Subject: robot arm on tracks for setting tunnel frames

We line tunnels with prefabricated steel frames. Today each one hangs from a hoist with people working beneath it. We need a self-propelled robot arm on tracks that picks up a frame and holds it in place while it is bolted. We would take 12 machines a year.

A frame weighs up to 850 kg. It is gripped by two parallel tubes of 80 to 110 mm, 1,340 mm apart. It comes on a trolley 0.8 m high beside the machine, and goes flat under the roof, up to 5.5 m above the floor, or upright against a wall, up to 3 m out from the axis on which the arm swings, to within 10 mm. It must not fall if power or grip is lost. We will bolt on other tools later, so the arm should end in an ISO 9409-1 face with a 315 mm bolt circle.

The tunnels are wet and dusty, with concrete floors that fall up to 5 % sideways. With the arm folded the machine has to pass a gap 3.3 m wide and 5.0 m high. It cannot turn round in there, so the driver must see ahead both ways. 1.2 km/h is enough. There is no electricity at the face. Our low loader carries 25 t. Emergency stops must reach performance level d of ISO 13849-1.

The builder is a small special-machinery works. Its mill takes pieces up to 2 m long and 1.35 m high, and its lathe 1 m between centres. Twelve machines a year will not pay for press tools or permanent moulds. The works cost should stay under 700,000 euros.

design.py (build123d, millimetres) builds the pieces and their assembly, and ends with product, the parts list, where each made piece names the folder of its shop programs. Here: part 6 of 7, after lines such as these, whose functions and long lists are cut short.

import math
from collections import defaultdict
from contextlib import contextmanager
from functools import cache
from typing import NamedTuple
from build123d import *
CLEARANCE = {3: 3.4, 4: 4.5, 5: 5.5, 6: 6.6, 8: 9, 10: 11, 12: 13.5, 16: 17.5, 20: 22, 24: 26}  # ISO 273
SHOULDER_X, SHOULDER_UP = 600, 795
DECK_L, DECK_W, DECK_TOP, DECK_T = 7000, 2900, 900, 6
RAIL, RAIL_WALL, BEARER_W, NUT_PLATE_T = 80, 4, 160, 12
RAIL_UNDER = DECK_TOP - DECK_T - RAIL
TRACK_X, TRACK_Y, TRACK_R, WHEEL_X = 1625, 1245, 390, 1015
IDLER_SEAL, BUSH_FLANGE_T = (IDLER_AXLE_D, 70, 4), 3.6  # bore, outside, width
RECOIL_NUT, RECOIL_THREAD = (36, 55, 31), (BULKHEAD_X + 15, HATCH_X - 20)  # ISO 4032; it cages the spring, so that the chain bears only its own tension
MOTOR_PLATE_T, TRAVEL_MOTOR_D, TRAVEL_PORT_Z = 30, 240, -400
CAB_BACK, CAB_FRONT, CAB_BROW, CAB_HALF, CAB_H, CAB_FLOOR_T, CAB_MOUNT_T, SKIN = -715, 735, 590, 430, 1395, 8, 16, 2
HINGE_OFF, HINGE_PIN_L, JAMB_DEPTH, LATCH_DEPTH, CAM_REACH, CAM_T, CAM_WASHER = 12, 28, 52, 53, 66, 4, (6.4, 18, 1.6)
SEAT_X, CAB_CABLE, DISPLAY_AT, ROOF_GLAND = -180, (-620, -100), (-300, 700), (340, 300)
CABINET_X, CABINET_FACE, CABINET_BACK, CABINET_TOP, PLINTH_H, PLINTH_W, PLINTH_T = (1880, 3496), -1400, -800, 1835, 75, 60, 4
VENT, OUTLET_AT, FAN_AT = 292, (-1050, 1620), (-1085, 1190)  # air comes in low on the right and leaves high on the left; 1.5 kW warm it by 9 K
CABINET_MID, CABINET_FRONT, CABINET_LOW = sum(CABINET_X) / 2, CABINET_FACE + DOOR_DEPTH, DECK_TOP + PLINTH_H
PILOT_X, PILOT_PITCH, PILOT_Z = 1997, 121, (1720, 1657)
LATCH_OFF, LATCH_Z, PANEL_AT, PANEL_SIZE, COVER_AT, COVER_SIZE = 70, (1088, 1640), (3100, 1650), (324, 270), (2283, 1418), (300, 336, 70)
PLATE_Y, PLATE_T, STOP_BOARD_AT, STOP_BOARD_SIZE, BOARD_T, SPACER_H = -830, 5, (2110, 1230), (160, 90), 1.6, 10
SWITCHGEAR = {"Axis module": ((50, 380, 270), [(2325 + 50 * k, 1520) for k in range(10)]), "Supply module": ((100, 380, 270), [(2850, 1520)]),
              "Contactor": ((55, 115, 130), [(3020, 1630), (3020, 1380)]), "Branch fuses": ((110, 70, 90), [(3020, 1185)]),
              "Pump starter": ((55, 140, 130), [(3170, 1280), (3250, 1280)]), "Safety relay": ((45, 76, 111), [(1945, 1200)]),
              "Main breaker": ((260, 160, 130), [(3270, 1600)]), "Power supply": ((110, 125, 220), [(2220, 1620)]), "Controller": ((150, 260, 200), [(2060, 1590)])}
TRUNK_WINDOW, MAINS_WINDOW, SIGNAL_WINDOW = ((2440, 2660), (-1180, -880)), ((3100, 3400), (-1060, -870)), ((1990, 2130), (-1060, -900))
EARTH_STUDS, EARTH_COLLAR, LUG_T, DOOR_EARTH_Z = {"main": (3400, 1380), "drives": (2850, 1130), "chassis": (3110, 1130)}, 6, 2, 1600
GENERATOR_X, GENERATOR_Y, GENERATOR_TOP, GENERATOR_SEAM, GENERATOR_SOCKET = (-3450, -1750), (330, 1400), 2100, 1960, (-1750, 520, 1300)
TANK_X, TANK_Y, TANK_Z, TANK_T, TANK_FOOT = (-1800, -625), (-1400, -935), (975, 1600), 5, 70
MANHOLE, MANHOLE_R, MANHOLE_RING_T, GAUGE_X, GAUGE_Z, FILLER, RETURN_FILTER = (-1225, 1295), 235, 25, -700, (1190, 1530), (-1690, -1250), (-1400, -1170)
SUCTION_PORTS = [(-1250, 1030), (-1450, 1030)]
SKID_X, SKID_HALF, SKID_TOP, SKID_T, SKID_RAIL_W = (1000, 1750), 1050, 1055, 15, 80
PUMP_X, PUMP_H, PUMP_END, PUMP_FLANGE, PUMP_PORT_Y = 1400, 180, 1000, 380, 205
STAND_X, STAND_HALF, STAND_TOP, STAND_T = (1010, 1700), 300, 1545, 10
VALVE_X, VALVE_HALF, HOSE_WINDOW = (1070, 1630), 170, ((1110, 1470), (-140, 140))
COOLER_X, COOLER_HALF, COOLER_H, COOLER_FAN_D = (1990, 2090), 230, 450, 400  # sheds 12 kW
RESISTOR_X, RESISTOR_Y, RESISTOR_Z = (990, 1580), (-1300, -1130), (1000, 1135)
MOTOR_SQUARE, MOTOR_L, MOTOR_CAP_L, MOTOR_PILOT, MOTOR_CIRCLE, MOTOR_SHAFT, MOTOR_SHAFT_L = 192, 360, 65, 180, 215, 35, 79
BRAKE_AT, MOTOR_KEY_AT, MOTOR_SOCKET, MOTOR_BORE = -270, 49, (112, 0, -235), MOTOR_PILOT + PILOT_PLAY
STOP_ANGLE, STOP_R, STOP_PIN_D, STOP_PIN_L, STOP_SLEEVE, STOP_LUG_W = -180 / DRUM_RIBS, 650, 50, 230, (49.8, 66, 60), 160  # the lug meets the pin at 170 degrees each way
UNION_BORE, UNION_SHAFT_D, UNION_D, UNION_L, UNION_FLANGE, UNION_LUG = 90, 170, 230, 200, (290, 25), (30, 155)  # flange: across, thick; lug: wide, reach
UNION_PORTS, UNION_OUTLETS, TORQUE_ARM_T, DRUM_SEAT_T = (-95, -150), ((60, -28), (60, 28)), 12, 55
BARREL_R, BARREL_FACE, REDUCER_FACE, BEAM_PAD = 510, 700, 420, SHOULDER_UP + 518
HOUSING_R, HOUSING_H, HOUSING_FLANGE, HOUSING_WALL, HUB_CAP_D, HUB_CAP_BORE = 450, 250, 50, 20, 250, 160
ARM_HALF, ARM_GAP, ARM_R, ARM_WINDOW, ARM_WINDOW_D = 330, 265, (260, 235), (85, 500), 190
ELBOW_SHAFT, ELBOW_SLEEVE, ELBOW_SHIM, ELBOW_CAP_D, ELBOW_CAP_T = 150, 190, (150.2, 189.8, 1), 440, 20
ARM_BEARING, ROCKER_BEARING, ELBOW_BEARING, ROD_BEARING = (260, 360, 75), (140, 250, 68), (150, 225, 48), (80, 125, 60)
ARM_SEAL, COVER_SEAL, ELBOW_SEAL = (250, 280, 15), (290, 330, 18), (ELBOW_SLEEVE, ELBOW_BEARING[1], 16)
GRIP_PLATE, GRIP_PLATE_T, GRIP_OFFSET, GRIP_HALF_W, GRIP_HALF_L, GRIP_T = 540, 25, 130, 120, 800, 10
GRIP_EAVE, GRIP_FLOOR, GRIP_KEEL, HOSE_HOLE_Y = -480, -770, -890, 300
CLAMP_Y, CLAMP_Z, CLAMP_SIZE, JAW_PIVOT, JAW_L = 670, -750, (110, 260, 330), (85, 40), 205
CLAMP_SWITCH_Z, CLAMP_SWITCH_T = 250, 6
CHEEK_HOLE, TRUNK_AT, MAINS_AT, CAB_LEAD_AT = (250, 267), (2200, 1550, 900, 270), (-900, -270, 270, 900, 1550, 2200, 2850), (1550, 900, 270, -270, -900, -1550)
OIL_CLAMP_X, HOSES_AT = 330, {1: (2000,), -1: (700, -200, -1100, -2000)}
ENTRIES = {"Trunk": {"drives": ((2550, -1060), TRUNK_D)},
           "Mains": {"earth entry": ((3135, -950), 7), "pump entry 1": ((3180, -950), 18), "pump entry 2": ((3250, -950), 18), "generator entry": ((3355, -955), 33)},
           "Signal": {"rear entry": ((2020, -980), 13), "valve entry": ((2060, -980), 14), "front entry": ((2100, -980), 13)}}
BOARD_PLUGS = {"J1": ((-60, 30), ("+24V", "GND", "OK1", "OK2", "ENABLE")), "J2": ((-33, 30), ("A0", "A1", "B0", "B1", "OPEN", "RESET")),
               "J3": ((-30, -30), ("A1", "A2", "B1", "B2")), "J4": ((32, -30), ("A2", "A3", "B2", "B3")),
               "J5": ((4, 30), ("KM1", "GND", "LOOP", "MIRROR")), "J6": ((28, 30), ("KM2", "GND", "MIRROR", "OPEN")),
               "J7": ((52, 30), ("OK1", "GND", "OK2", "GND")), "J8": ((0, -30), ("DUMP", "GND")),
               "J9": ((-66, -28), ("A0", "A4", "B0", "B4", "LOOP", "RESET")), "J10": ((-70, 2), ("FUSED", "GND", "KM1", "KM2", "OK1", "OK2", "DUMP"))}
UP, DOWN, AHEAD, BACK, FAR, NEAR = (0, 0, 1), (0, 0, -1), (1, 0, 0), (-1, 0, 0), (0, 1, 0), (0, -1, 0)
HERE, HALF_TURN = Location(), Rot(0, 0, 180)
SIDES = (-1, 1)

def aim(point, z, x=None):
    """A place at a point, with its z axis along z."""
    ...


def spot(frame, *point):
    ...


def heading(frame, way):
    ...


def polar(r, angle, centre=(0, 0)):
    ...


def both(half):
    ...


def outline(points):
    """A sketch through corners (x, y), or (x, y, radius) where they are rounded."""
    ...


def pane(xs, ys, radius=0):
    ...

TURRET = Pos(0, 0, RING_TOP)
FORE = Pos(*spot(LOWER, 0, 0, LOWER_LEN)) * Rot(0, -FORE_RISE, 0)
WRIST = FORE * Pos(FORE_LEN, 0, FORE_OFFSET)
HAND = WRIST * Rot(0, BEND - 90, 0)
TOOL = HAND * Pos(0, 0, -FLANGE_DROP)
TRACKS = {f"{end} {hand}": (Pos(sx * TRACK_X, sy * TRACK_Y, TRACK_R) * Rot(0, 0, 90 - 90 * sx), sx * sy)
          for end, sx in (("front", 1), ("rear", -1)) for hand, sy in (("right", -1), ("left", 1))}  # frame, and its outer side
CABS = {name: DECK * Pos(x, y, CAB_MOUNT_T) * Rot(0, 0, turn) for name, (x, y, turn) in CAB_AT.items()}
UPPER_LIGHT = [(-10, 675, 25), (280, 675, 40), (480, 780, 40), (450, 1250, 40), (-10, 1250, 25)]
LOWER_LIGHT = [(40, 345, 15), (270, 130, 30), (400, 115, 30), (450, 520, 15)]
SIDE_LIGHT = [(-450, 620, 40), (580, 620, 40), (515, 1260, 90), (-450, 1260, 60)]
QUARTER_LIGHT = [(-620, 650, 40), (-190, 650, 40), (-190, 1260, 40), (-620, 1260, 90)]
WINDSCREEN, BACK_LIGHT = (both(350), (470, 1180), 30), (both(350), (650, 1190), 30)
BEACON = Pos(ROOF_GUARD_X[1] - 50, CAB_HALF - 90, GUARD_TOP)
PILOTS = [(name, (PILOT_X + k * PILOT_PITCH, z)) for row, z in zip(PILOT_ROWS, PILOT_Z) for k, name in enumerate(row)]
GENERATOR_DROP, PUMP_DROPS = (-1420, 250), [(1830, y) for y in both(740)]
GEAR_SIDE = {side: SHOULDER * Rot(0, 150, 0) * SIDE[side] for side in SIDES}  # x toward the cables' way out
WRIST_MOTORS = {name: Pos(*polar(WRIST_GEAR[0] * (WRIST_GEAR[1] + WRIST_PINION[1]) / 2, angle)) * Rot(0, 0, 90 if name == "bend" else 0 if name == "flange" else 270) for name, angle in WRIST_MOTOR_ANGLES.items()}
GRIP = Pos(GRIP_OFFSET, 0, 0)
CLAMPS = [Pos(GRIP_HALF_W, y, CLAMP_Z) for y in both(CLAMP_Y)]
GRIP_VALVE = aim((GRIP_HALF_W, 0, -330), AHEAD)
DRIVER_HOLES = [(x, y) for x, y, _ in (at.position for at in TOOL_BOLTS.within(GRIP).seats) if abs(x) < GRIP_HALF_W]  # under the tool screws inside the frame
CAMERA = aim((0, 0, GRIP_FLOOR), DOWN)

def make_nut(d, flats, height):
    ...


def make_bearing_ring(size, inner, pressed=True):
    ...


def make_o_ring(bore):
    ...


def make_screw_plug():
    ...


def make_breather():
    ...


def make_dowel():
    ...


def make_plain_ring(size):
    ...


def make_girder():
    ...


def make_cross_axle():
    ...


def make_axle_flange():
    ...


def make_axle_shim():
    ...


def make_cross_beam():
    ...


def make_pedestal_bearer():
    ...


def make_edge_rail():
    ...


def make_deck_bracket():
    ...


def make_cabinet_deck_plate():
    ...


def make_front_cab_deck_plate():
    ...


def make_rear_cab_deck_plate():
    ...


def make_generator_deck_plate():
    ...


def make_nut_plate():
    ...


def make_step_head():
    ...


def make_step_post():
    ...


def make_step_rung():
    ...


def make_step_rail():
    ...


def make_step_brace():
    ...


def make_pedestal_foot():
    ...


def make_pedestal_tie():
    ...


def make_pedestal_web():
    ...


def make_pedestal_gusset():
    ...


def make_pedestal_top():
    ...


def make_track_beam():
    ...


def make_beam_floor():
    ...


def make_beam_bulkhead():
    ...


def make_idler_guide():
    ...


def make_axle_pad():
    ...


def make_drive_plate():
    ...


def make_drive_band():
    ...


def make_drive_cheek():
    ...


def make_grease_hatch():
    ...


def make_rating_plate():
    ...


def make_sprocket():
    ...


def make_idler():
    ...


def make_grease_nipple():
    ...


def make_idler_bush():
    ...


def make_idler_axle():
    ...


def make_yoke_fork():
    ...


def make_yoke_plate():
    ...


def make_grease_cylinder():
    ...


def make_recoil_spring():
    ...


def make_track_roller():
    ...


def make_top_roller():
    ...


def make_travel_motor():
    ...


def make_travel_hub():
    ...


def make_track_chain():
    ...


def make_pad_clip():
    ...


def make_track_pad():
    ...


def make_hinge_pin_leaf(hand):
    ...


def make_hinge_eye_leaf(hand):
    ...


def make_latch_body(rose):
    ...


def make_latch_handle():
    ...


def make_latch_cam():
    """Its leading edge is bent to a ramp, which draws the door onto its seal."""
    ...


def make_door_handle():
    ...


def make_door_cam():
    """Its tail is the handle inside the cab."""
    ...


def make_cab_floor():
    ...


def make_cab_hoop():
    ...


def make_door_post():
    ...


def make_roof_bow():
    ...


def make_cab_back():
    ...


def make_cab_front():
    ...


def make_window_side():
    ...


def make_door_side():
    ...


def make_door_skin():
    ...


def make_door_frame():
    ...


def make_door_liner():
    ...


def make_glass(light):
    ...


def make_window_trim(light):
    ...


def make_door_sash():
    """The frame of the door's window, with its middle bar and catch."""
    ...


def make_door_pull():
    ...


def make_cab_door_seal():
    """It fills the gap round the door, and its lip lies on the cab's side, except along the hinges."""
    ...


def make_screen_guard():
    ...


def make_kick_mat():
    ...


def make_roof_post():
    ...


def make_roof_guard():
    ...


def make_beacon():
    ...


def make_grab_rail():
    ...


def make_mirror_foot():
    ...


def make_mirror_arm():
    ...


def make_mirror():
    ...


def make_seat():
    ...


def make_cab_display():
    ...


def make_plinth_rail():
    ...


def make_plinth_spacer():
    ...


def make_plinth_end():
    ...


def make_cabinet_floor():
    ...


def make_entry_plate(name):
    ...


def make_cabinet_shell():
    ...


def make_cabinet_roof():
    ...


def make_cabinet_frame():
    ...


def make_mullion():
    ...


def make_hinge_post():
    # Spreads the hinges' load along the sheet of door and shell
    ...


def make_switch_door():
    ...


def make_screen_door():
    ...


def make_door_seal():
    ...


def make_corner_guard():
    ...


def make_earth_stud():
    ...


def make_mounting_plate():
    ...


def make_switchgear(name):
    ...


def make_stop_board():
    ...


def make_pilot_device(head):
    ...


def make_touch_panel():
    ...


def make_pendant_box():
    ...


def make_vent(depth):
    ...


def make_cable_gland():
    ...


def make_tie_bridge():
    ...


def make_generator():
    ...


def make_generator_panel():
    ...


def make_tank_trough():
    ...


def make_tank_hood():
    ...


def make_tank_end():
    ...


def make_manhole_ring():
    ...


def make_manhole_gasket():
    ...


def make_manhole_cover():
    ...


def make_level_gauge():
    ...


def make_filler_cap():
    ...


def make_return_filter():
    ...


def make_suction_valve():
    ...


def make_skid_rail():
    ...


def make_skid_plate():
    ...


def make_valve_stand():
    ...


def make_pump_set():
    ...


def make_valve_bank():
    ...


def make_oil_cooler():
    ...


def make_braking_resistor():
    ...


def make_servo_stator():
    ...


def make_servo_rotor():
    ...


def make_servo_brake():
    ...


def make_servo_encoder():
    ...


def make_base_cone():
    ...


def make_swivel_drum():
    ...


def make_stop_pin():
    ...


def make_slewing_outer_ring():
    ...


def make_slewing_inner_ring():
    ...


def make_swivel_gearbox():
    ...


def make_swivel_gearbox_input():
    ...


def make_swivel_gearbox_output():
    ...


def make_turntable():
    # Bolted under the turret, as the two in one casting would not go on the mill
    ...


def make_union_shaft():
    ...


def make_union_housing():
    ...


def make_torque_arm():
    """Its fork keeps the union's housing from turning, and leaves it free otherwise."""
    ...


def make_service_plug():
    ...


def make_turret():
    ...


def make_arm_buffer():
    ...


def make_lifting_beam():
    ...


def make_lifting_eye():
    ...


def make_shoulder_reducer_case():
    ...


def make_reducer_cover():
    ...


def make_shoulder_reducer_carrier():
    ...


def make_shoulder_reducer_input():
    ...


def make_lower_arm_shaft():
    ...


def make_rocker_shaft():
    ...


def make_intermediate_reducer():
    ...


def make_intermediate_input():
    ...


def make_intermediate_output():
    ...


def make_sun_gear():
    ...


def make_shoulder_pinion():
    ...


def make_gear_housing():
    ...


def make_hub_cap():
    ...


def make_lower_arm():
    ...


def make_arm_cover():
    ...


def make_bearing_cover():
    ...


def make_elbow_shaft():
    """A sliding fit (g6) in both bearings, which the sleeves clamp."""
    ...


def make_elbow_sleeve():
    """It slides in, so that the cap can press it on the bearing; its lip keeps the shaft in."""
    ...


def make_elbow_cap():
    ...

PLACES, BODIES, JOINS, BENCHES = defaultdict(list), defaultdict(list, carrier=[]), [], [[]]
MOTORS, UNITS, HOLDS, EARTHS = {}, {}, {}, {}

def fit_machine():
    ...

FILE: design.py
# ======== Wiring
# 400 V 80 A: generator > main breaker > two contactors in series > branch fuses. The controller lets the tracks run only while the arm stands.
# 400 V 50 A: branch fuses > supply module > 600 V bus bars > ten axis modules, which the controller holds to 32 kW in all. Each feeds one servo motor (17 A,
#   on roll and bend 24 A, twice that at the peak), its brake and its encoder through one hybrid cable. The chopper feeds the braking resistor.
# 400 V 35 A twice: branch fuses > pump starter > pump motor.
# Oil, 132 l/min and 250 bar at most: tank > pumps > valve bank > four travel motors and the gripper's valve block > valve bank > cooler > filter > tank.
#   Leak oil of pumps and motors gathers in the valve bank and has its own hose to the tank.
# Earth: generator > the breaker's earth bar > cabinet, doors, deck, supply module and resistor; each servo motor through its cable.
#   The earth bar > the branch fuses' earth terminals > pump starters > pump motors.
# 24 V 40 A: power supply > axis modules (brakes, 1 A each); > gripper's valve block (8 A: valves, camera, and the switches of clamps and guards);
#   > controller > lamps, buttons, touch panel, fans, starters, cabs, valve bank, stop board.
# 24 V 2 A: stop board > safety relay. Its two channels, which it watches for shorts between them, run through the board and, in series, through the
#   stop button, off button and key switch on the door, the stop buttons of both cabs, and a relay that the controller holds in with ENABLE.
#   If either opens, five force-guided contacts drop both contactors, which cut servo drives and pumps; open both STO inputs, which take the torque
#   off and set the arm's brakes; and let the dump valve open, so that the tracks' parking brakes close. The lock valves keep the clamps shut.
#   All stays off until the reset button is pressed and let go; it lies in series with the contactors' mirror contacts, so a welded one blocks it.
CUT_LIST = {
    "Arm": [685, 1345, 670, 670, 650, 1625, 65, 895, 390, 350, 325, 300, 290, 290, 300, 325, 350, 390, 1395, 265, 250, 340, 250, 1395, 265, 250,
            340, 250, 690, 1920, 1210, 1020, 1950, 1355, 150, 1990, 1400, 1230, 310, 195, 290, 195, 710, 170, 490],
    "Union hoses": [1100, 1115, 650, 1105, 360, 310], "Fuse earth": [320], "Stop inputs": [235], "Stop outputs": [210],
    "Drive feed": [220], "Contactor link": [129], "Fuse feed": [96], "Supply feed": [240], "Control feed": [375, 650, 205], "Controller feed": [215],
    "Brake feed": [130], "Board feed": [230], "Torque off": [230], "Drive bus": [280], "Contactor coils": [225, 200, 465, 490, 85, 85],
    "Cabinet signals": [235, 230, 230, 235, 880, 695, 985, 430, 335, 520, 565],
    "Switch door": [65, 65, 65, 65, 65, 65, 65, 65, 65, 65, 390, 565, 515, 380, 125, 125, 125, 125], "Main earth": [135], "Drive earth": [285],
    "Deck earth": [190, 460], "Door earth 1": [755], "Door earth 2": [755], "Braking resistor": [1220, 1750],
    "Generator": [1165, 650, 560, 650, 670, 670, 670, 1515, 460], "Starter feed 1": [445], "Pump motor 1": [135, 585, 670, 1160],
    "Pressure hose 1": [765], "Suction hose 1": [1120, 680, 1255], "Leak hose 1": [415], "Load signal hose 1": [375], "Starter feed 2": [555],
    "Pump motor 2": [134, 2150, 670, 1160], "Pressure hose 2": [765], "Suction hose 2": [1305, 680, 1510], "Leak hose 2": [415],
    "Load signal hose 2": [375], "Return hoses": [1510, 1480, 680, 1520, 1655], "Cooler hose 1": [585], "Cooler hose 2": [585], "Cooler fan": [730],
    "Valve bank": [440, 285, 565, 755, 640, 175, 185], "Rear cab": [450, 285, 565, 605, 670, 650, 560, 650, 670, 595, 480, 305, 305],
    "Rear display": [435], "Rear beacon": [725, 465, 765], "Front cab": [450, 285, 565, 1135, 485, 305, 305], "Front display": [435],
    "Front beacon": [725, 465, 765], "Front right hoses": [460, 460, 460, 1080, 1110, 1095, 1100],
    "Front left hoses": [460, 460, 460, 1080, 1095, 1110, 1100], "Rear right hoses": [460, 460, 460, 1025, 930, 935, 930, 1095, 1110, 1100],
    "Rear left hoses": [460, 460, 460, 1025, 930, 935, 930, 1110, 1095, 1100], "Camera": [345], "Clamp body 1 hose A": [615],
    "Clamp body 1 hose B": [615], "Clamp body 1 switch": [390], "Clamp body 4 hose A": [895], "Clamp body 4 hose B": [970],
    "Clamp body 4 switch": [715], "Guard cylinder 2 hose A": [735], "Guard cylinder 2 hose B": [775], "Guard cylinder 2 switch": [820],
    "Guard cylinder 1 hose A": [770], "Guard cylinder 1 hose B": [800], "Guard cylinder 1 switch": [755], "Clamp body 2 hose A": [665],
    "Clamp body 2 hose B": [665], "Clamp body 2 switch": [390], "Clamp body 3 hose A": [865], "Clamp body 3 hose B": [935],
    "Clamp body 3 switch": [715],
}
HARNESSES = []
SERVO_CABLE, BUS_CABLE, SIGNAL_CABLE = ("hybrid servo robot cable", 12, 17), ("24 V and field-bus robot cable", 7, 2), ("screened control cable", 5, 1)
WRIST_CABLE, VALVE_CABLE, GRIPPER_FEED = ("hybrid servo robot cable", 13, 24), ("24 V and field-bus cable", 9, 10), ("2x4 robot cable", 9, 8)
THIN_HOSE, LEAK_HOSE, RETURN_HOSE = ("black hydraulic hose 8x4", 8), ("black hydraulic hose 11x6", 11), ("black hydraulic hose 34x25", 34)
TRACK_HOSE, GRIPPER_HOSE = ("black hydraulic hose 17x10", 17), ("black hydraulic hose 12x6", 12)
COLOURS = ("brown", "black", "grey", "blue", "white", "red", "violet")


def plug(on, by, at, out, **more):
    return {"on": on, "by": by, "at": at, "out": out, **more}


def socket(on, by, frame, at, out):
    return plug(on, by, spot(frame, *at), heading(frame, out))


def terminal(copy, by, side, dx=0, depth=70, pitch=12):
    """On the top (1) or the underside (-1) of a unit on the mounting plate."""
    name, number = copy.split("-")
    (_, high, _), points = SWITCHGEAR[name]
    x, z = points[int(number) - 1]
    return plug(copy, by, (x + dx, PLATE_Y - depth, z + side * high / 2), (0, 0, side), row=AHEAD, **({"pitch": pitch} if by == "ferrule" else {"keyed": "coded and labelled"}))


def front_terminal(name, dx=0):
    (_, _, deep), [(x, z)] = SWITCHGEAR[name]
    return plug(f"{name}-1", "ferrule", (x + dx, PLATE_Y - deep, z), NEAR, row=UP, pitch=12)


def on_board(reference):
    return {"board": "Stop board-1", "ref": reference, "keyed": "coding pins"}


def fork(at, way, frame=HERE):
    return {"at": spot(frame, *at), "along": heading(frame, way)}


def cable(kind, a="a", b="b"):
    return dict(zip(("kind", "d", "amps"), kind), **{"from": a, "to": b, "colour": "black"})


def cores(nets, size, amps, a="a", b="b", first=1):
    return [[net, f"{a}.{first + k}", f"{b}.{k + 1}", f"{size} mm2 {'green-yellow' if net == 'PE' else COLOURS[k]}", amps] for k, net in enumerate(nets)]


def board_cable(reference, kind, d, amps, a, b):
    return {"kind": kind, "d": d, "from": a, "to": b, "cores": [[net, str(k + 1), str(k + 1), COLOURS[k], amps] for k, net in enumerate(BOARD_PLUGS[reference][1])]}


def tied(*via):
    return {"via": list(via), "cover": "ties"}


def harness(name, ends, runs, cables=(), wires=(), after=None, **forks):
    """Runs name ends, holds and points in turn; the free lengths come from the cut list."""
    lengths, holds, laid = iter(CUT_LIST.get(name, ())), dict(forks), []
    for run in runs:
        run = run if isinstance(run, dict) else {"via": run}
        holds.update({stop: HOLDS[stop] for stop in run["via"] if stop in HOLDS})
        laid.append({**run, "via": [item for stop in run["via"][:-1] for item in ([stop, next(lengths, 0)] if isinstance(stop, str) else [stop])] + [run["via"][-1]]})
    HARNESSES.append({"name": name, "ends": ends, "holds": holds, "runs": laid, "cables": list(cables), "wires": list(wires), **({"after": after} if after else {})})


def lead(name, kind, a, b, *via, after=None):
    harness(name, {"a": a, "b": b}, [["a", *via, "b"]], [cable(kind)], after=after)


def link(name, nets, size, amps, a, b, *via):
    """On the mounting plate, before the cabinet has its doors."""
    harness(name, {"a": a, "b": b}, [{"via": ["a", *via, "b"], "cover": "sleeve"}], wires=cores(nets, size, amps), after="Stop board-1")


def earth(name, size, a, stud, *via):
    harness(name, {"a": a, "b": EARTHS[stud]}, [["a", *via, "b"]], wires=[["PE", "a.1", "b.1", f"{size} mm2 green-yellow"]], after="Stop board-1")


def wire_arm():
    turret = lambda *point: spot(TURRET, *point)
    valve = TOOL * GRIP * GRIP_VALVE
    (middle, y), _ = ENTRIES["Trunk"]["drives"]
    ends = {"control": terminal("Controller-1", "M12 8", -1, 50, 175), "node": socket("Gripper valve-1", "M12 8", valve, (0, 75, 40), FAR),
            "feed": terminal("Power supply-1", "M12 power 2", -1, 0, 190), "solenoids": socket("Gripper valve-1", "M12 power 2", valve, (75, 75, 40), FAR)}
    cables = [cable(BUS_CABLE, "control", "node"), cable(GRIPPER_FEED, "feed", "solenoids")]
    forks = {"neck": fork((0, 0, 160), UP, TURRET), "oil": fork((95, 110, 250), (0, 1, 0.7), TURRET)}
    runs = [["control", (2250, y, 1200), "drives"], tied("drives", (middle, -860, 853), (middle, -400, 850), *[f"trunk {x}" for x in TRUNK_AT]),
            ["trunk 270", (0, 0, 1050), "turret", "neck"], ["neck", turret(-60, -260, 230), turret(-170, -540, 400), "swivel"]]
    for k, (name, (stator, at)) in enumerate(MOTORS.items(), 1):
        ends.update({f"drive {k}": terminal(f"Axis module-{k}", "M23 8", -1, 0, 230), name: socket(stator, "M23 8", at, MOTOR_SOCKET, AHEAD)})
        runs.append([f"drive {k}", "drives"])
        cables.append(cable(WRIST_CABLE if name in ("roll", "bend") else SERVO_CABLE, f"drive {k}", name))
    ends["bend"]["exit"], ends["flange"]["exit"] = FAR, heading(FORE, UP)  # angled plugs
    for name, side in (("shoulder", -1), ("forearm lift", 1)):
        housing = TURRET * GEAR_SIDE[side] * Pos(0, 0, BARREL_FACE)
        forks[f"{name} fork"] = fork((130, 0, HOUSING_H + 65), (-1, 0, 0.3), housing)
        runs.append({"via": ["neck", turret(150, side * 250, 300), turret(CHEEK_HOLE[0], side * 650, CHEEK_HOLE[1]), turret(120, side * 900, 400), name, f"{name} fork"], "cover": "braid"})
        runs += [[f"{name} fork", f"{name} {k}"] for k in (1, 2, 3)]
    loop = [turret(x, ARM_HALF + 45, z) for x, z in (polar(300, angle, (SHOULDER_X, SHOULDER_UP)) for angle in (265, 310, 355, 40, 75))]
    # A clamp on the hand's ear parts the slack for roll and bend from that for the flange; the first loop lies on the far side
    over_wrist = [spot(WRIST, *point) for point in ((-480, 200, 430), (-420, 520, 200), (-200, 620, 200), (-20, 420, 280))]
    round_hand = [spot(HAND, *point) for point in ((20, 400, -380), (260, 380, -400), (340, 100, -380))]
    runs += [{"via": ["neck", turret(20, 200, 270), turret(40, 370, 430), "cheek", *loop, "arm", spot(FORE, -300, ARM_HALF + 55, 150), "elbow"], "cover": "braid"},
             {"via": ["elbow", "bell", *over_wrist, "ear", *round_hand, "gripper"], "cover": "braid"}, ["gripper", "node"]]
    for name in WRIST_MOTORS:
        last = {"roll": (-640, 380, -100), "bend": (-690, 170, 570), "flange": (-640, 270, 560)}[name]
        runs.append(["elbow", *[spot(FORE, *point) for point in ((130, 330, 560), (-300, 300, 570), last)], name])
    lines, fixed = ("pressure", "return"), {}
    for side, line, inlet, outlet in zip(SIDES, lines, UNION_PORTS, UNION_OUTLETS):
        fixed.update({line: plug("Valve bank-1", "fitting", (1300, 25 * side, STAND_TOP), DOWN),
                      f"{line} port": socket("Union housing-1", "fitting", TURRET, (UNION_D / 2, 0, inlet), AHEAD)})
        ends.update({line: socket("Union shaft-1", "fitting", TURRET, (*outlet, 0), UP), f"{line} port": socket("Gripper valve-1", "fitting", valve, (35 * side, 75, 40), FAR)})
        runs += [[line, "oil"], ["gripper", f"{line} port"]]
    hoses = [cable(GRIPPER_HOSE, line, f"{line} port") for line in lines]
    runs += [["feed", (2280, y - 50, 1250), "drives"], ["gripper", "solenoids"], ["oil", turret(70, 330, 400), "cheek"]]
    harness("Arm", ends, runs, cables + hoses, **forks)
    harness("Union hoses", fixed, [*[[line, (1290, 25 * side, 950), "oil 900"] for side, line in zip(SIDES, lines)], ["oil 900", "oil 270", (130, -120, 950), "drum"],
                                   *[["drum", f"{line} port"] for line in lines]], hoses, drum=fork((290, -20, 1750), UP))


def wire_cabinet():
    phases, breaker, y = ("L1", "L2", "L3"), "Main breaker-1", PLATE_Y - 70
    link("Drive feed", phases, 35, 80, terminal(breaker, "ferrule", 1, -90), terminal("Contactor-1", "ferrule", 1))
    link("Contactor link", phases, 35, 80, terminal("Contactor-1", "ferrule", -1), terminal("Contactor-2", "ferrule", 1))
    link("Fuse feed", phases, 35, 80, terminal("Contactor-2", "ferrule", -1), terminal("Branch fuses-1", "ferrule", 1))
    link("Supply feed", phases, 16, 50, front_terminal("Branch fuses", -36), terminal("Supply module-1", "ferrule", -1, 20, 190))
    link("Fuse earth", ("PE",), 16, 0, terminal(breaker, "ferrule", -1, -115, 45), terminal("Branch fuses-1", "ferrule", 1, 45, 45))
    link("Control feed", (*phases, "PE"), 1.5, 2, terminal(breaker, "ferrule", 1, 0, 115), terminal("Power supply-1", "ferrule", 1, 0, 115), "roof 2970", "roof 2340")
    link("Controller feed", ("+24V", "GND"), 4, 20, front_terminal("Power supply"), front_terminal("Controller"))
    link("Brake feed", ("+24V", "GND"), 2.5, 12, terminal("Power supply-1", "ferrule", 1, 20, 205), terminal("Axis module-1", "ferrule", 1, 0, 250))
    link("Board feed", BOARD_PLUGS["J1"][1], 0.75, 1.5, terminal("Controller-1", "ferrule", -1, -30, 30), on_board("J1"))
    link("Torque off", BOARD_PLUGS["J7"][1], 0.5, 0.2, on_board("J7"), terminal("Axis module-1", "pluggable 3.81 4", -1, 0, 120))
    link("Stop inputs", BOARD_PLUGS["J9"][1], 0.5, 0.1, on_board("J9"), terminal("Safety relay-1", "ferrule", -1, pitch=6), (2010, y - 20, 1125), (1965, y, 1110))
    link("Stop outputs", BOARD_PLUGS["J10"][1], 0.75, 1.5, on_board("J10"), terminal("Safety relay-1", "ferrule", 1, pitch=6), (2010, y - 20, 1280), (1965, y, 1290))
    lead("Drive bus", ("Cat6", 6), terminal("Controller-1", "RJ45", 1, 50, 175), terminal("Axis module-1", "RJ45", 1, 0, 175))
    harness("Contactor coils", {"one": on_board("J5"), "two": on_board("J6"), **{f"coil {k}": terminal(f"Contactor-{k}", "ferrule", side, 0, 115) for k, side in ((1, -1), (2, 1))}},
            [["one", "low 2300"], ["two", "low 2300"], tied("low 2300", "low 2750", (2940, y - 60, 1300), "coils"), ["coils", "coil 1"], ["coils", "coil 2"]],
            wires=cores(BOARD_PLUGS["J5"][1], 0.75, 0.3, "one", "coil 1") + cores(BOARD_PLUGS["J6"][1], 0.75, 0.3, "two", "coil 2"), coils=fork((2975, y - 45, 1505), AHEAD))
    units = {"panel": plug("Touch panel-1", "M12 8", (PANEL_AT[0] + PANEL_SIZE[0] / 2 - 12, CABINET_FACE + 30, 1600), AHEAD),
             "fan": plug("Filter fan-1", "M12 4", (CABINET_X[1] - 50, FAN_AT[0], FAN_AT[1] + VENT / 2), UP),
             **{f"starter {k}": terminal(f"Pump starter-{k}", "M12 4", 1, 0, 115) for k in (1, 2)}}
    harness("Cabinet signals", {**units, **{f"to {name}": terminal("Controller-1", end["by"], 1, -50, 85 + 25 * k) for k, (name, end) in enumerate(units.items())}},
            [*[[f"to {name}", "roof 2200"] for name in units], tied("roof 2200", "roof 3050"), ["roof 3050", "fan"], ["roof 3050", (3440, -1250, 1700), "wall 1", (3440, -1320, 1180), "screen door", "panel"],
             *[["roof 3050", (3090 + 80 * k, y - 110, 1600), f"starter {k}"] for k in (1, 2)]], [cable(SIGNAL_CABLE, f"to {name}", name) for name in units])
    ends, runs, wires, forks = {"io": terminal("Controller-1", "D-sub 25", -1, -30, 175), "stop": on_board("J2")}, [], [], {}
    for k, (device, (x, z)) in enumerate(PILOTS):
        name, column = f"pilot {k + 1}", f"column {k % 5 + 1}"
        ends[name], forks[column] = plug(UNITS[x, z], "ferrule", (x, CABINET_FACE + 35, z), FAR, row=AHEAD, pitch=4), fork((x - 35, CABINET_FACE + 75, sum(PILOT_Z) / 2), AHEAD)
        runs.append([column, name])
        if device in ("Pilot lamp", "Reset button"):
            wires += cores((f"IO{k + 1}", "GND"), 0.5, 0.02, "io", name, 2 * k + 1)
    for channel, pin, colour in (("A", 1, "brown"), ("B", 3, "grey")):  # through stop button, off button and key switch in turn
        pins = [f"stop.{pin}", *[f"pilot {k}.{pin + out}" for k in (2, 3, 4) for out in (0, 1)], f"stop.{pin + 1}"]
        wires += [[channel + net, a, b, f"0.5 mm2 {colour}", 0.1] for net, a, b in zip(("0", "_STOP", "_OFF", "1"), pins[::2], pins[1::2])]
    wires += [[net, f"stop.{k + 2}", f"pilot 5.{k}", "0.5 mm2 white", 0.1] for k, net in enumerate(("OPEN", "RESET"), 3)]
    runs += [tied("io", "wall -1"), tied("stop", (1990, -1150, 1380), "wall -1"), {"via": ["wall -1", (1935, -1320, 1100), "switch door", *forks], "cover": "spiral"}]
    harness("Switch door", ends, runs, wires=wires, **forks)
    earth("Main earth", 16, terminal(breaker, "ferrule", -1, 120, 45), "main")
    earth("Drive earth", 16, terminal("Supply module-1", "ferrule", -1, -20, 190), "drives")
    earth("Deck earth", 16, EARTHS["chassis"], "deck", "earth entry", (3125, y - 100, 860), (2940, y - 130, 850))
    for side, x in zip(SIDES, CABINET_X):
        harness(f"Door earth {1 + (side > 0)}", {"a": EARTHS[f"wall {side}"], "b": EARTHS[f"door {side}"]}, [["a", (x - side * 55, CABINET_FRONT + 45, DOOR_EARTH_Z - 170), "b"]],
                wires=[["PE", "a.1", "b.1", "4 mm2 green-yellow flex"]])
    left, (near, far) = RESISTOR_X[0], RESISTOR_Y
    harness("Braking resistor", {"a": terminal("Supply module-1", "ferrule", -1, 0, 250), "b": plug("Braking resistor-1", "lead", (left, (near + far) / 2, RESISTOR_Z[0] + 40), BACK, row=FAR, pitch=20)},
            [["a", (2700, -1230, 1120), (2000, -1150, 1270), "gland", (1760, -1220, 1180), (1680, -1350, 940), (1300, -1400, 910), (850, -1390, 910), (820, -1250, 950), "b"]],
            wires=[[net, f"a.{k}", f"b.{k}", "4 mm2 red silicone", 18] for k, net in enumerate(("R+", "R-"), 1)] + [["PE", "a.3", "b.3", "4 mm2 green-yellow silicone"]])


def wire_deck():
    under = RAIL_UNDER + RAIL / 2
    lead("Generator", ("5x35 rubber cable", 33, 80), plug("Generator-1", "M40 5", GENERATOR_SOCKET, AHEAD, amps=125), {**terminal("Main breaker-1", "M40 5", -1, 90, 100), "amps": 125},
         (*GENERATOR_DROP, DECK_TOP), *[f"mains {x}" for x in MAINS_AT], (3330, -250, under), (3360, -750, under), "generator entry")
    for k, (drop, side) in enumerate(zip(PUMP_DROPS, SIDES), 1):
        starter, pump, x = f"Pump starter-{k}", f"Pump set-{k}", SWITCHGEAR["Pump starter"][1][k - 1][0]
        link(f"Starter feed {k}", ("L1", "L2", "L3", "PE"), 16, 35, front_terminal("Branch fuses", 72 - 36 * k), terminal(starter, "ferrule", 1),
             (3125 - 20 * k, PLATE_Y - 110 - 25 * k, 1300), (x - 45, PLATE_Y - 70, 1420 + 25 * k))
        lead(f"Pump motor {k}", ("4x10 rubber cable", 18, 35), terminal(starter, "M40 4", -1, 0, 100), plug(pump, "M40 4", (PUMP_X + 80, 560 * side, SKID_TOP + PUMP_H + 200), AHEAD),
             f"pump entry {k}", (x, -800, under), (x - 80, drop[1] - 40, under), f"pump {side} 2850", f"pump {side} 2200", (*drop, DECK_TOP), (drop[0], 650 * side, 1250))
        port, (tank_x, tank_z) = (PUMP_X, side * PUMP_PORT_Y, SKID_TOP + PUMP_H), SUCTION_PORTS[k - 1]
        lead(f"Pressure hose {k}", ("black hydraulic hose 24x16", 24), plug(pump, "fitting", spot(Pos(port), 75, 0, 0), AHEAD), plug("Valve bank-1", "fitting", (VALVE_X[1] - 35, side * 90, STAND_TOP + 55), AHEAD),
             (1810, side * 165, 1420))
        lead(f"Suction hose {k}", ("black suction hose 51x38", 51), plug(f"Suction valve-{k}", "fitting", (tank_x, TANK_Y[1] + 80, tank_z), FAR), plug(pump, "fitting", spot(Pos(port), -75, 0, 0), BACK),
             *[f"suction {k} {x}" for x in both(OIL_CLAMP_X)], (860 - 40 * side, side * 200 - 280, 1130))
        for name, hose, dz, y in (("Leak", LEAK_HOSE, 35, 60), ("Load signal", THIN_HOSE, 60, 110)):
            lead(f"{name} hose {k}", hose, plug(pump, "fitting", spot(Pos(port), 75, side * 45, dz - 15), AHEAD), plug("Valve bank-1", "fitting", (1565, side * y, STAND_TOP), DOWN), (1580, side * 170, 1370))
    ends = {"valve": plug("Valve bank-1", "fitting", (VALVE_X[0] + 35, 0, STAND_TOP + 55), BACK), "gallery": plug("Valve bank-1", "fitting", (VALVE_X[0] + 35, -60, STAND_TOP + 55), BACK),
            "filter": plug("Return filter-1", "fitting", (RETURN_FILTER[0], RETURN_FILTER[1] + 68, TANK_Z[1] + 65), FAR), "tank": plug("Return filter-1", "fitting", (*RETURN_FILTER, TANK_Z[1] + 165), UP)}
    first, last = (f"return {x}" for x in (OIL_CLAMP_X, -OIL_CLAMP_X))
    harness("Return hoses", ends, [["valve", (800, -500, 1400), first], ["gallery", (860, -540, 1400), first], [first, last], [last, (-1050, -780, 1400), "filter"], [last, (-1000, -860, 1450), (-1300, -1080, 1850), "tank"]],
            [cable(RETURN_HOSE, "valve", "filter"), cable(TRACK_HOSE, "gallery", "tank")])
    for k, side in enumerate(SIDES, 1):
        lead(f"Cooler hose {k}", RETURN_HOSE, plug("Valve bank-1", "fitting", (VALVE_X[1] - 35, side * 28, STAND_TOP + 55), AHEAD), plug("Oil cooler-1", "fitting", (sum(COOLER_X) / 2, side * 60, DECK_TOP + COOLER_H), UP))
    lead("Cooler fan", ("2x1.5 cable", 7, 5), plug("Valve bank-1", "M12 power 2", (VALVE_X[1] - 50, 0, STAND_TOP + 90), UP), plug("Oil cooler-1", "M12 power 2", (COOLER_X[1] - 15, 0, DECK_TOP + COOLER_H), UP))
    drop = [sum(span) / 2 for span in SIGNAL_WINDOW]
    ends = {"bus": terminal("Controller-1", "M17 6", -1, 0, 110), "stop": on_board("J8"),
            "node": plug("Valve bank-1", "M17 6", (1440, 0, STAND_TOP), DOWN), "dump": plug("Valve bank-1", "M12 power 2", (1480, 0, STAND_TOP), DOWN)}
    runs = [["bus", "valve entry"], ["stop", "valve entry"], ["valve entry", (drop[0], drop[1] + 30, 860), "girder -1 2050", (1750, -150, 790), "valve 1550", (1440, -30, 950), "bank"],
            ["bank", "node"], ["bank", "dump"]]
    harness("Valve bank", ends, runs, [cable(VALVE_CABLE, "bus", "node"), board_cable("J8", "2x0.75 cable", 5, 0.6, "stop", "dump")], bank=fork((1450, 0, STAND_TOP - 220), UP))
    for (name, cab), reference, dx, way in zip(CABS.items(), ("J3", "J4"), both(40), (["girder -1 1990", *[f"cab {x}" for x in CAB_LEAD_AT], "girder -1 -1975"], ["girder -1 2110", "girder 1 2110"])):
        seat, base = UNITS[f"{name} seat"], SEAT_X - 170
        ends = {"bus": terminal("Controller-1", "M12 8", -1, dx, 110), "stop": on_board(reference),
                "node": socket(seat, "M12 8", cab, (base, CAB_CABLE[1] - 20, 220), BACK), "button": socket(seat, "M12 4", cab, (base, CAB_CABLE[1] + 20, 220), BACK)}
        stop, entry = board_cable(reference, "4x0.5 cable", 6, 0.1, "stop", "button"), f"{name} entry"
        harness(f"{name.capitalize()} cab", ends, [["bus", entry], ["stop", entry], [entry, (drop[0] + dx, drop[1] + 30, 860), *way, "floor"], ["floor", "node"], ["floor", "button"]],
                [cable(BUS_CABLE, "bus", "node"), stop], floor=fork((*CAB_CABLE, 60), UP, cab))
        lead(f"{name.capitalize()} display", SIGNAL_CABLE, socket(seat, "M12 8", cab, (SEAT_X + 330, -235, 380), AHEAD),
             socket(UNITS[f"{name} display"], "M12 8", cab, (518, DISPLAY_AT[0] + 65, DISPLAY_AT[1] - 85), DOWN))
        lead(f"{name.capitalize()} beacon", ("2x0.5 cable", 5, 0.3), socket(seat, "M12 4", cab, (SEAT_X, 170, 150), FAR), socket(UNITS[f"{name} beacon"], "lead", cab * BEACON, (0, 0, -35), DOWN),
             f"{name} post 750", f"{name} post 1200", spot(cab, 200, 330, 1310), spot(cab, *ROOF_GLAND, CAB_H))
    for k, (name, (frame, out)) in enumerate(TRACKS.items(), 1):
        hub, (sx, sy) = frame * aim((WHEEL_X, 0, 0), (0, out, 0)), (math.copysign(1, value) for value in tuple(frame.position)[:2])
        x, clamps = 1300 + 90 * sx, [f"{name} {x}" for x in HOSES_AT[sx]]
        hoses = {-1: TRACK_HOSE, 1: TRACK_HOSE, 0: LEAK_HOSE}
        ends = {**{f"valve {side}": plug("Valve bank-1", "fitting", (x + 25 * side, 90 * sy, STAND_TOP), DOWN) for side in hoses},
                **{f"motor {side}": socket(f"Travel motor-{k}", "fitting", hub, (0, 28 * side, TRAVEL_PORT_Z), DOWN) for side in hoses}}
        harness(f"{name.capitalize()} hoses", ends, [*[[f"valve {side}", "pair"] for side in hoses], ["pair", (x, 90 * sy, 830), (x + 160 * sx, 160 * sy, 640), *clamps], *[[clamps[-1], spot(hub, -30, 28 * side, TRAVEL_PORT_Z - 400), f"motor {side}"] for side in hoses]],
                [cable(hose, f"valve {side}", f"motor {side}") for side, hose in hoses.items()], pair=fork((x, 90 * sy, 1100), DOWN))


def wire_gripper():
    grip = TOOL * GRIP
    valve, ports = grip * GRIP_VALVE, iter(range(-125, 126, 50))
    lead("Camera", SIGNAL_CABLE, socket("Gripper valve-1", "M12 8", valve, (0, -75, 20), NEAR), socket("Camera-1", "M12 8", grip * CAMERA, (0, 0, 0), DOWN), spot(grip, GRIP_HALF_W, 0, -570))
    users = [(f"Clamp body-{k}", at * aim((CLAMP_SIZE[0] / 2, 0, CLAMP_SIZE[2] + 110), (0, -math.copysign(1, clamp.position.Y), 0)) * Pos(0, 0, 30))
             for k, (at, clamp) in enumerate(zip(PLACES["Clamp body"], CLAMPS * 2), 1)]
    users += [(f"Guard cylinder-{k}", at * aim((36, 0, -172), AHEAD)) for k, at in enumerate(PLACES["Guard cylinder"], 1)]
    for copy, port in sorted(users, key=lambda user: (grip.inverse() * user[1]).position.Y):
        y, (far_x, far_y, far_z) = next(ports), (grip.inverse() * port).position
        for side, line in zip(SIDES, "AB"):
            inside, sy = (GRIP_HALF_W, y, -560 - 20 * side), math.copysign(1, far_y)
            way = [inside, *[(far_x + 10 * side * sy, HOSE_HOLE_Y * sy, GRIP_FLOOR + z) for z in (80, 0)]] if far_z < GRIP_FLOOR else [inside, (-GRIP_HALF_W, 350 * sy, -400 - 20 * side)] if far_x < 0 else [(far_x + 15 * side, 250 * sy, -480)]
            lead(f"{copy.replace('-', ' ')} hose {line}", THIN_HOSE, socket("Gripper valve-1", "fitting", valve, (y, -75, 50 + 15 * side), NEAR), socket(copy, "fitting", port, (15 * side, 0, 0), UP),
                 *[spot(grip, *point) for point in way], after=copy)
        if far_z < GRIP_FLOOR:
            hole = min(DRIVER_HOLES, key=lambda at: -sy * at[1])
            row, switch = -40, port * aim((0, 0, -72), DOWN)
            way = [(GRIP_HALF_W, 275 * sy, -440), (*hole, GRIP_FLOOR + 80), (*hole, GRIP_FLOOR), (hole[0], 80 * sy, GRIP_FLOOR - 25)]
        else:
            row, switch = 40 * (far_x < 0), grip * aim((far_x, sy * (CLAMP_Y - CLAMP_SIZE[1] / 2 - CLAMP_SWITCH_T), CLAMP_Z + CLAMP_SWITCH_Z), (0, -sy, 0))
            way = [(x, 310 * sy, -320) for x in both(-GRIP_HALF_W) if far_x < 0]
        lead(f"{copy.replace('-', ' ')} switch", SIGNAL_CABLE, {**socket("Gripper valve-1", "M8 4", valve, (150 * sy, row, 55), (sy, 0, 0)), "keyed": "numbered sleeves"},
             socket(copy, "M8 4", switch, (0, 0, 0), UP), *[spot(grip, *point) for point in way], after=copy)


def wire_machine():
    for wire in (wire_arm, wire_cabinet, wire_deck, wire_gripper):
        wire()
    return HARNESSES


if __name__ == "__main__":
    fit_machine()
    assembly = Compound(children=[
        *[at * make_o_ring(MOTOR_PILOT) for at in PLACES["Motor O-ring"]],  # Motor O-ring
        *[at * make_o_ring(HUB_CAP_BORE) for at in PLACES["Cap O-ring"]],  # Cap O-ring

        *[at * make_screw_plug() for at in PLACES["Screw plug"]],  # Screw plug
        *[at * make_breather() for at in PLACES["Breather"]],  # Breather
        *[at * make_dowel() for at in PLACES["Dowel"]],  # Dowel
        *[at * make_girder() for at in PLACES["Girder"]],  # Girder
        *[at * make_cross_axle() for at in PLACES["Cross axle"]],  # Cross axle
        *[at * make_axle_flange() for at in PLACES["Axle flange"]],  # Axle flange
        *[at * make_axle_shim() for at in PLACES["Axle shim"]],  # Axle shim
        *[at * make_cross_beam() for at in PLACES["Cross beam"]],  # Cross beam
        *[at * make_pedestal_bearer() for at in PLACES["Pedestal bearer"]],  # Pedestal bearer
        *[at * make_edge_rail() for at in PLACES["Edge rail"]],  # Edge rail
        *[at * make_deck_bracket() for at in PLACES["Deck bracket"]],  # Deck bracket
        *[at * make_cabinet_deck_plate() for at in PLACES["Cabinet deck plate"]],  # Cabinet deck plate
        *[at * make_front_cab_deck_plate() for at in PLACES["Front cab deck plate"]],  # Front cab deck plate
        *[at * make_rear_cab_deck_plate() for at in PLACES["Rear cab deck plate"]],  # Rear cab deck plate
        *[at * make_generator_deck_plate() for at in PLACES["Generator deck plate"]],  # Generator deck plate
        *[at * make_nut_plate() for at in PLACES["Nut plate"]],  # Nut plate
        *[at * make_step_head() for at in PLACES["Step head"]],  # Step head
        *[at * make_step_post() for at in PLACES["Step post"]],  # Step post
        *[at * make_step_rung() for at in PLACES["Step rung"]],  # Step rung
        *[at * make_step_rail() for at in PLACES["Step rail"]],  # Step rail
        *[at * make_step_brace() for at in PLACES["Step brace"]],  # Step brace
        *[at * make_pedestal_foot() for at in PLACES["Pedestal foot"]],  # Pedestal foot
        *[at * make_pedestal_tie() for at in PLACES["Pedestal tie"]],  # Pedestal tie
        *[at * make_pedestal_web() for at in PLACES["Pedestal web"]],  # Pedestal web
        *[at * make_pedestal_gusset() for at in PLACES["Pedestal gusset"]],  # Pedestal gusset
        *[at * make_pedestal_top() for at in PLACES["Pedestal top"]],  # Pedestal top
        *[at * make_track_beam() for at in PLACES["Track beam"]],  # Track beam
        *[at * make_beam_floor() for at in PLACES["Beam floor"]],  # Beam floor
        *[at * make_beam_bulkhead() for at in PLACES["Beam bulkhead"]],  # Beam bulkhead
        *[at * make_idler_guide() for at in PLACES["Idler guide"]],  # Idler guide
        *[at * make_axle_pad() for at in PLACES["Axle pad"]],  # Axle pad
        *[at * make_drive_plate() for at in PLACES["Drive plate"]],  # Drive plate
        *[at * make_drive_band() for at in PLACES["Drive band"]],  # Drive band
        *[at * make_drive_cheek() for at in PLACES["Drive cheek"]],  # Drive cheek
        *[at * make_grease_hatch() for at in PLACES["Grease hatch"]],  # Grease hatch
        *[at * make_rating_plate() for at in PLACES["Rating plate"]],  # Rating plate
        *[at * make_sprocket() for at in PLACES["Sprocket"]],  # Sprocket
        *[at * make_idler() for at in PLACES["Idler"]],  # Idler
        *[at * make_grease_nipple() for at in PLACES["Grease nipple"]],  # Grease nipple
        *[at * make_idler_bush() for at in PLACES["Idler bush"]],  # Idler bush
        *[at * make_plain_ring(IDLER_SEAL) for at in PLACES["Idler seal"]],  # Idler seal
        *[at * make_idler_axle() for at in PLACES["Idler axle"]],  # Idler axle
        *[at * make_yoke_fork() for at in PLACES["Yoke fork"]],  # Yoke fork
        *[at * make_yoke_plate() for at in PLACES["Yoke plate"]],  # Yoke plate
        *[at * make_grease_cylinder() for at in PLACES["Grease cylinder"]],  # Grease cylinder
        *[at * make_recoil_spring() for at in PLACES["Recoil spring"]],  # Recoil spring
        *[at * make_nut(*RECOIL_NUT) for at in PLACES["Recoil nut"]],  # Recoil nut
        *[at * make_track_roller() for at in PLACES["Track roller"]],  # Track roller
        *[at * make_top_roller() for at in PLACES["Top roller"]],  # Top roller
        *[at * make_travel_motor() for at in PLACES["Travel motor"]],  # Travel motor
        *[at * make_travel_hub() for at in PLACES["Travel hub"]],  # Travel hub
        *[at * make_track_chain() for at in PLACES["Track chain"]],  # Track chain
        *[at * make_pad_clip() for at in PLACES["Pad clip"]],  # Pad clip
        *[at * make_track_pad() for at in PLACES["Track pad"]],  # Track pad
        *[at * make_hinge_pin_leaf(1) for at in PLACES["Left hinge pin leaf"]],  # Left hinge pin leaf
        *[at * make_hinge_pin_leaf(-1) for at in PLACES["Right hinge pin leaf"]],  # Right hinge pin leaf
        *[at * make_hinge_eye_leaf(1) for at in PLACES["Left hinge eye leaf"]],  # Left hinge eye leaf
        *[at * make_hinge_eye_leaf(-1) for at in PLACES["Right hinge eye leaf"]],  # Right hinge eye leaf
        *[at * make_nut(22, 27, 6) for at in PLACES["Panel nut"]],  # Panel nut
        *[at * make_latch_body((both(15), (-25, 105))) for at in PLACES["Latch body"]],  # Latch body
        *[at * make_latch_handle() for at in PLACES["Latch spindle"]],  # Latch spindle
        *[at * make_plain_ring(CAM_WASHER) for at in PLACES["Cam washer"]],  # Cam washer
        *[at * make_latch_cam() for at in PLACES["Latch cam"]],  # Latch cam
        *[at * make_latch_body((both(20), both(20))) for at in PLACES["Door lock"]],  # Door lock
        *[at * make_door_handle() for at in PLACES["Door handle"]],  # Door handle
        *[at * make_door_cam() for at in PLACES["Door cam"]],  # Door cam
        *[at * make_plain_ring((CLEARANCE[12], 80, CAB_MOUNT_T)) for at in PLACES["Cab mount"]],  # Cab mount
        *[at * make_cab_floor() for at in PLACES["Cab floor"]],  # Cab floor
        *[at * make_cab_hoop() for at in PLACES["Cab hoop"]],  # Cab hoop
        *[at * make_door_post() for at in PLACES["Door post"]],  # Door post
        *[at * make_roof_bow() for at in PLACES["Roof bow"]],  # Roof bow
        *[at * make_cab_back() for at in PLACES["Cab back"]],  # Cab back
        *[at * make_cab_front() for at in PLACES["Cab front"]],  # Cab front
        *[at * make_window_side() for at in PLACES["Window side"]],  # Window side
        *[at * make_door_side() for at in PLACES["Door side"]],  # Door side
        *[at * make_door_skin() for at in PLACES["Door skin"]],  # Door skin
        *[at * make_door_frame() for at in PLACES["Door frame"]],  # Door frame
        *[at * make_door_liner() for at in PLACES["Door liner"]],  # Door liner
        *[at * make_door_sash() for at in PLACES["Door sash"]],  # Door sash
        *[at * make_door_pull() for at in PLACES["Door pull"]],  # Door pull
        *[at * make_cab_door_seal() for at in PLACES["Cab door seal"]],  # Cab door seal
        *[at * make_glass(outline(UPPER_LIGHT)) for at in PLACES["Upper door glass"]],  # Upper door glass
        *[at * make_glass(outline(LOWER_LIGHT)) for at in PLACES["Lower door glass"]],  # Lower door glass
        *[at * make_glass(outline(SIDE_LIGHT)) for at in PLACES["Side glass"]],  # Side glass
        *[at * make_glass(outline(QUARTER_LIGHT)) for at in PLACES["Quarter glass"]],  # Quarter glass
        *[at * make_glass(pane(*WINDSCREEN)) for at in PLACES["Windscreen"]],  # Windscreen
        *[at * make_glass(pane(*BACK_LIGHT)) for at in PLACES["Back glass"]],  # Back glass
        *[at * make_window_trim(pane(*BACK_LIGHT)) for at in PLACES["Back glass trim"]],  # Back glass trim
        *[at * make_window_trim(outline(QUARTER_LIGHT)) for at in PLACES["Quarter glass trim"]],  # Quarter glass trim
        *[at * make_window_trim(outline(SIDE_LIGHT)) for at in PLACES["Side glass trim"]],  # Side glass trim
        *[at * make_screen_guard() for at in PLACES["Screen guard"]],  # Screen guard
        *[at * make_kick_mat() for at in PLACES["Kick mat"]],  # Kick mat
        *[at * make_roof_post() for at in PLACES["Roof post"]],  # Roof post
        *[at * make_roof_guard() for at in PLACES["Roof guard"]],  # Roof guard
        *[at * make_beacon() for at in PLACES["Beacon"]],  # Beacon
        *[at * make_grab_rail() for at in PLACES["Grab rail"]],  # Grab rail
        *[at * make_mirror_foot() for at in PLACES["Mirror foot"]],  # Mirror foot
        *[at * make_mirror_arm() for at in PLACES["Mirror arm"]],  # Mirror arm
        *[at * make_mirror() for at in PLACES["Mirror"]],  # Mirror
        *[at * make_plain_ring((6, 43, 2 * HINGE_OFF)) for at in PLACES["Door holder"]],  # Door holder
        *[at * make_seat() for at in PLACES["Seat"]],  # Seat
        *[at * make_cab_display() for at in PLACES["Cab display"]],  # Cab display
        *[at * make_plinth_rail() for at in PLACES["Plinth rail"]],  # Plinth rail
        *[at * make_plinth_spacer() for at in PLACES["Plinth spacer"]],  # Plinth spacer
        *[at * make_plinth_end() for at in PLACES["Plinth end"]],  # Plinth end
        *[at * make_cabinet_floor() for at in PLACES["Cabinet floor"]],  # Cabinet floor
        *[at * make_cabinet_shell() for at in PLACES["Cabinet shell"]],  # Cabinet shell
        *[at * make_cabinet_roof() for at in PLACES["Cabinet roof"]],  # Cabinet roof
        *[at * make_cabinet_frame() for at in PLACES["Cabinet frame"]],  # Cabinet frame
        *[at * make_mullion() for at in PLACES["Mullion"]],  # Mullion
        *[at * make_hinge_post() for at in PLACES["Hinge post"]],  # Hinge post
        *[at * make_switch_door() for at in PLACES["Switch door"]],  # Switch door
        *[at * make_screen_door() for at in PLACES["Screen door"]],  # Screen door
        *[at * make_door_seal() for at in PLACES["Door seal"]],  # Door seal
        *[at * make_corner_guard() for at in PLACES["Corner guard"]],  # Corner guard
        *[at * make_nut(8, 13, 6.8) for at in PLACES["Earth nut"]],  # Earth nut
        *[at * make_earth_stud() for at in PLACES["Earth stud"]],  # Earth stud
        *[at * make_mounting_plate() for at in PLACES["Mounting plate"]],  # Mounting plate
        *[at * make_switchgear("Axis module") for at in PLACES["Axis module"]],  # Axis module
        *[at * make_switchgear("Supply module") for at in PLACES["Supply module"]],  # Supply module
        *[at * make_switchgear("Contactor") for at in PLACES["Contactor"]],  # Contactor
        *[at * make_switchgear("Safety relay") for at in PLACES["Safety relay"]],  # Safety relay
        *[at * make_switchgear("Branch fuses") for at in PLACES["Branch fuses"]],  # Branch fuses
        *[at * make_switchgear("Pump starter") for at in PLACES["Pump starter"]],  # Pump starter
        *[at * make_switchgear("Main breaker") for at in PLACES["Main breaker"]],  # Main breaker
        *[at * make_switchgear("Power supply") for at in PLACES["Power supply"]],  # Power supply
        *[at * make_switchgear("Controller") for at in PLACES["Controller"]],  # Controller
        *[at * make_stop_board() for at in PLACES["Stop board"]],  # Stop board
        *[at * make_plain_ring((3.2, 6, SPACER_H)) for at in PLACES["Board spacer"]],  # Board spacer
        *[at * make_pilot_device(((10, 3), (10, 12, 4), (0, 12))) for at in PLACES["Pilot lamp"]],  # Pilot lamp
        *[at * make_pilot_device(((10, 3), (10, 18), (20, 18), (20, 32, 8), (0, 32))) for at in PLACES["Stop button"]],  # Stop button
        *[at * make_pilot_device(((12, 3), (12, 14, 2), (0, 14))) for at in PLACES["Off button"]],  # Off button
        *[at * make_pilot_device(((10, 3), (10, 12, 2), (0, 12))) for at in PLACES["Reset button"]],  # Reset button
        *[at * make_pilot_device(((14, 14, 2), (9, 14), (9, 11), (0, 11))) for at in PLACES["Key switch"]],  # Key switch
        *[at * make_touch_panel() for at in PLACES["Touch panel"]],  # Touch panel
        *[at * make_pendant_box() for at in PLACES["Pendant box"]],  # Pendant box
        *[at * make_glass(pane((-62, 58), both(88), 4)) for at in PLACES["Pendant window"]],  # Pendant window
        *[at * make_vent(105) for at in PLACES["Filter fan"]],  # Filter fan
        *[at * make_vent(25) for at in PLACES["Outlet filter"]],  # Outlet filter
        *[at * make_cable_gland() for at in PLACES["Cable gland"]],  # Cable gland
        *[at * make_entry_plate("Trunk") for at in PLACES["Trunk entry plate"]],  # Trunk entry plate
        *[at * make_entry_plate("Mains") for at in PLACES["Mains entry plate"]],  # Mains entry plate
        *[at * make_entry_plate("Signal") for at in PLACES["Signal entry plate"]],  # Signal entry plate
        *[at * make_tie_bridge() for at in PLACES["Tie bridge"]],  # Tie bridge
        *[at * make_generator() for at in PLACES["Generator"]],  # Generator
        *[at * make_generator_panel() for at in PLACES["Generator panel"]],  # Generator panel
        *[at * make_tank_trough() for at in PLACES["Tank trough"]],  # Tank trough
        *[at * make_tank_hood() for at in PLACES["Tank hood"]],  # Tank hood
        *[at * make_tank_end() for at in PLACES["Tank end"]],  # Tank end
        *[at * make_manhole_ring() for at in PLACES["Manhole ring"]],  # Manhole ring
        *[at * make_manhole_gasket() for at in PLACES["Manhole gasket"]],  # Manhole gasket
        *[at * make_manhole_cover() for at in PLACES["Manhole cover"]],  # Manhole cover
        *[at * make_level_gauge() for at in PLACES["Level gauge"]],  # Level gauge
        *[at * make_filler_cap() for at in PLACES["Filler cap"]],  # Filler cap
        *[at * make_return_filter() for at in PLACES["Return filter"]],  # Return filter
        *[at * make_suction_valve() for at in PLACES["Suction valve"]],  # Suction valve
        *[at * make_skid_rail() for at in PLACES["Skid rail"]],  # Skid rail
        *[at * make_skid_plate() for at in PLACES["Skid plate"]],  # Skid plate
        *[at * make_valve_stand() for at in PLACES["Valve stand"]],  # Valve stand
        *[at * make_pump_set() for at in PLACES["Pump set"]],  # Pump set
        *[at * make_valve_bank() for at in PLACES["Valve bank"]],  # Valve bank
        *[at * make_oil_cooler() for at in PLACES["Oil cooler"]],  # Oil cooler
        *[at * make_braking_resistor() for at in PLACES["Braking resistor"]],  # Braking resistor
        *[at * make_servo_stator() for at in PLACES["Servo stator"]],  # Servo stator
        *[at * make_servo_rotor() for at in PLACES["Servo rotor"]],  # Servo rotor
        *[at * make_servo_brake() for at in PLACES["Servo brake"]],  # Servo brake
        *[at * make_servo_encoder() for at in PLACES["Servo encoder"]],  # Servo encoder
        *[at * make_base_cone() for at in PLACES["Base cone"]],  # Base cone
        *[at * make_swivel_drum() for at in PLACES["Swivel drum"]],  # Swivel drum
        *[at * make_stop_pin() for at in PLACES["Stop pin"]],  # Stop pin
        *[at * make_plain_ring(STOP_SLEEVE) for at in PLACES["Stop sleeve"]],  # Stop sleeve
        *[at * make_slewing_outer_ring() for at in PLACES["Slewing outer ring"]],  # Slewing outer ring
        *[at * make_slewing_inner_ring() for at in PLACES["Slewing inner ring"]],  # Slewing inner ring
        *[at * make_swivel_gearbox() for at in PLACES["Swivel gearbox"]],  # Swivel gearbox
        *[at * make_swivel_gearbox_input() for at in PLACES["Swivel gearbox input"]],  # Swivel gearbox input
        *[at * make_swivel_gearbox_output() for at in PLACES["Swivel gearbox output"]],  # Swivel gearbox output
        *[at * make_turntable() for at in PLACES["Turntable"]],  # Turntable
        *[at * make_union_shaft() for at in PLACES["Union shaft"]],  # Union shaft
        *[at * make_union_housing() for at in PLACES["Union housing"]],  # Union housing
        *[at * make_torque_arm() for at in PLACES["Torque arm"]],  # Torque arm
        *[at * make_service_plug() for at in PLACES["Service plug"]],  # Service plug
        *[at * make_turret() for at in PLACES["Turret"]],  # Turret
        *[at * make_arm_buffer() for at in PLACES["Arm buffer"]],  # Arm buffer
        *[at * make_lifting_beam() for at in PLACES["Lifting beam"]],  # Lifting beam
        *[at * make_lifting_eye() for at in PLACES["Lifting eye"]],  # Lifting eye
        *[at * make_shoulder_reducer_case() for at in PLACES["Shoulder reducer case"]],  # Shoulder reducer case
        *[at * make_reducer_cover() for at in PLACES["Reducer cover"]],  # Reducer cover
        *[at * make_shoulder_reducer_carrier() for at in PLACES["Shoulder reducer carrier"]],  # Shoulder reducer carrier
        *[at * make_shoulder_reducer_input() for at in PLACES["Shoulder reducer input"]],  # Shoulder reducer input
        *[at * make_lower_arm_shaft() for at in PLACES["Lower arm shaft"]],  # Lower arm shaft
        *[at * make_rocker_shaft() for at in PLACES["Rocker shaft"]],  # Rocker shaft
        *[at * make_intermediate_reducer() for at in PLACES["Intermediate reducer"]],  # Intermediate reducer
        *[at * make_intermediate_input() for at in PLACES["Intermediate input"]],  # Intermediate input
        *[at * make_intermediate_output() for at in PLACES["Intermediate output"]],  # Intermediate output
        *[at * make_sun_gear() for at in PLACES["Sun gear"]],  # Sun gear
        *[at * make_shoulder_pinion() for at in PLACES["Shoulder pinion"]],  # Shoulder pinion
        *[at * make_gear_housing() for at in PLACES["Gear housing"]],  # Gear housing
        *[at * make_hub_cap() for at in PLACES["Hub cap"]],  # Hub cap
        *[at * make_lower_arm() for at in PLACES["Lower arm"]],  # Lower arm
        *[at * make_arm_cover() for at in PLACES["Arm cover"]],  # Arm cover
        *[at * make_bearing_cover() for at in PLACES["Bearing cover"]],  # Bearing cover
        *[at * make_plain_ring(ARM_SEAL) for at in PLACES["Arm seal"]],  # Arm seal
        *[at * make_plain_ring(COVER_SEAL) for at in PLACES["Cover seal"]],  # Cover seal
        *[at * make_elbow_shaft() for at in PLACES["Elbow shaft"]],  # Elbow shaft
        *[at * make_plain_ring(ELBOW_SHIM) for at in PLACES["Elbow shim"]],  # Elbow shim
        *[at * make_plain_ring(ELBOW_SEAL) for at in PLACES["Elbow seal"]],  # Elbow seal
        *[at * make_elbow_sleeve() for at in PLACES["Elbow sleeve"]],  # Elbow sleeve
        *[at * make_elbow_cap() for at in PLACES["Elbow cap"]],  # Elbow cap
        *[at * make_bearing_ring(ARM_BEARING, False) for at in PLACES["Arm bearing outer ring"]],  # Arm bearing outer ring
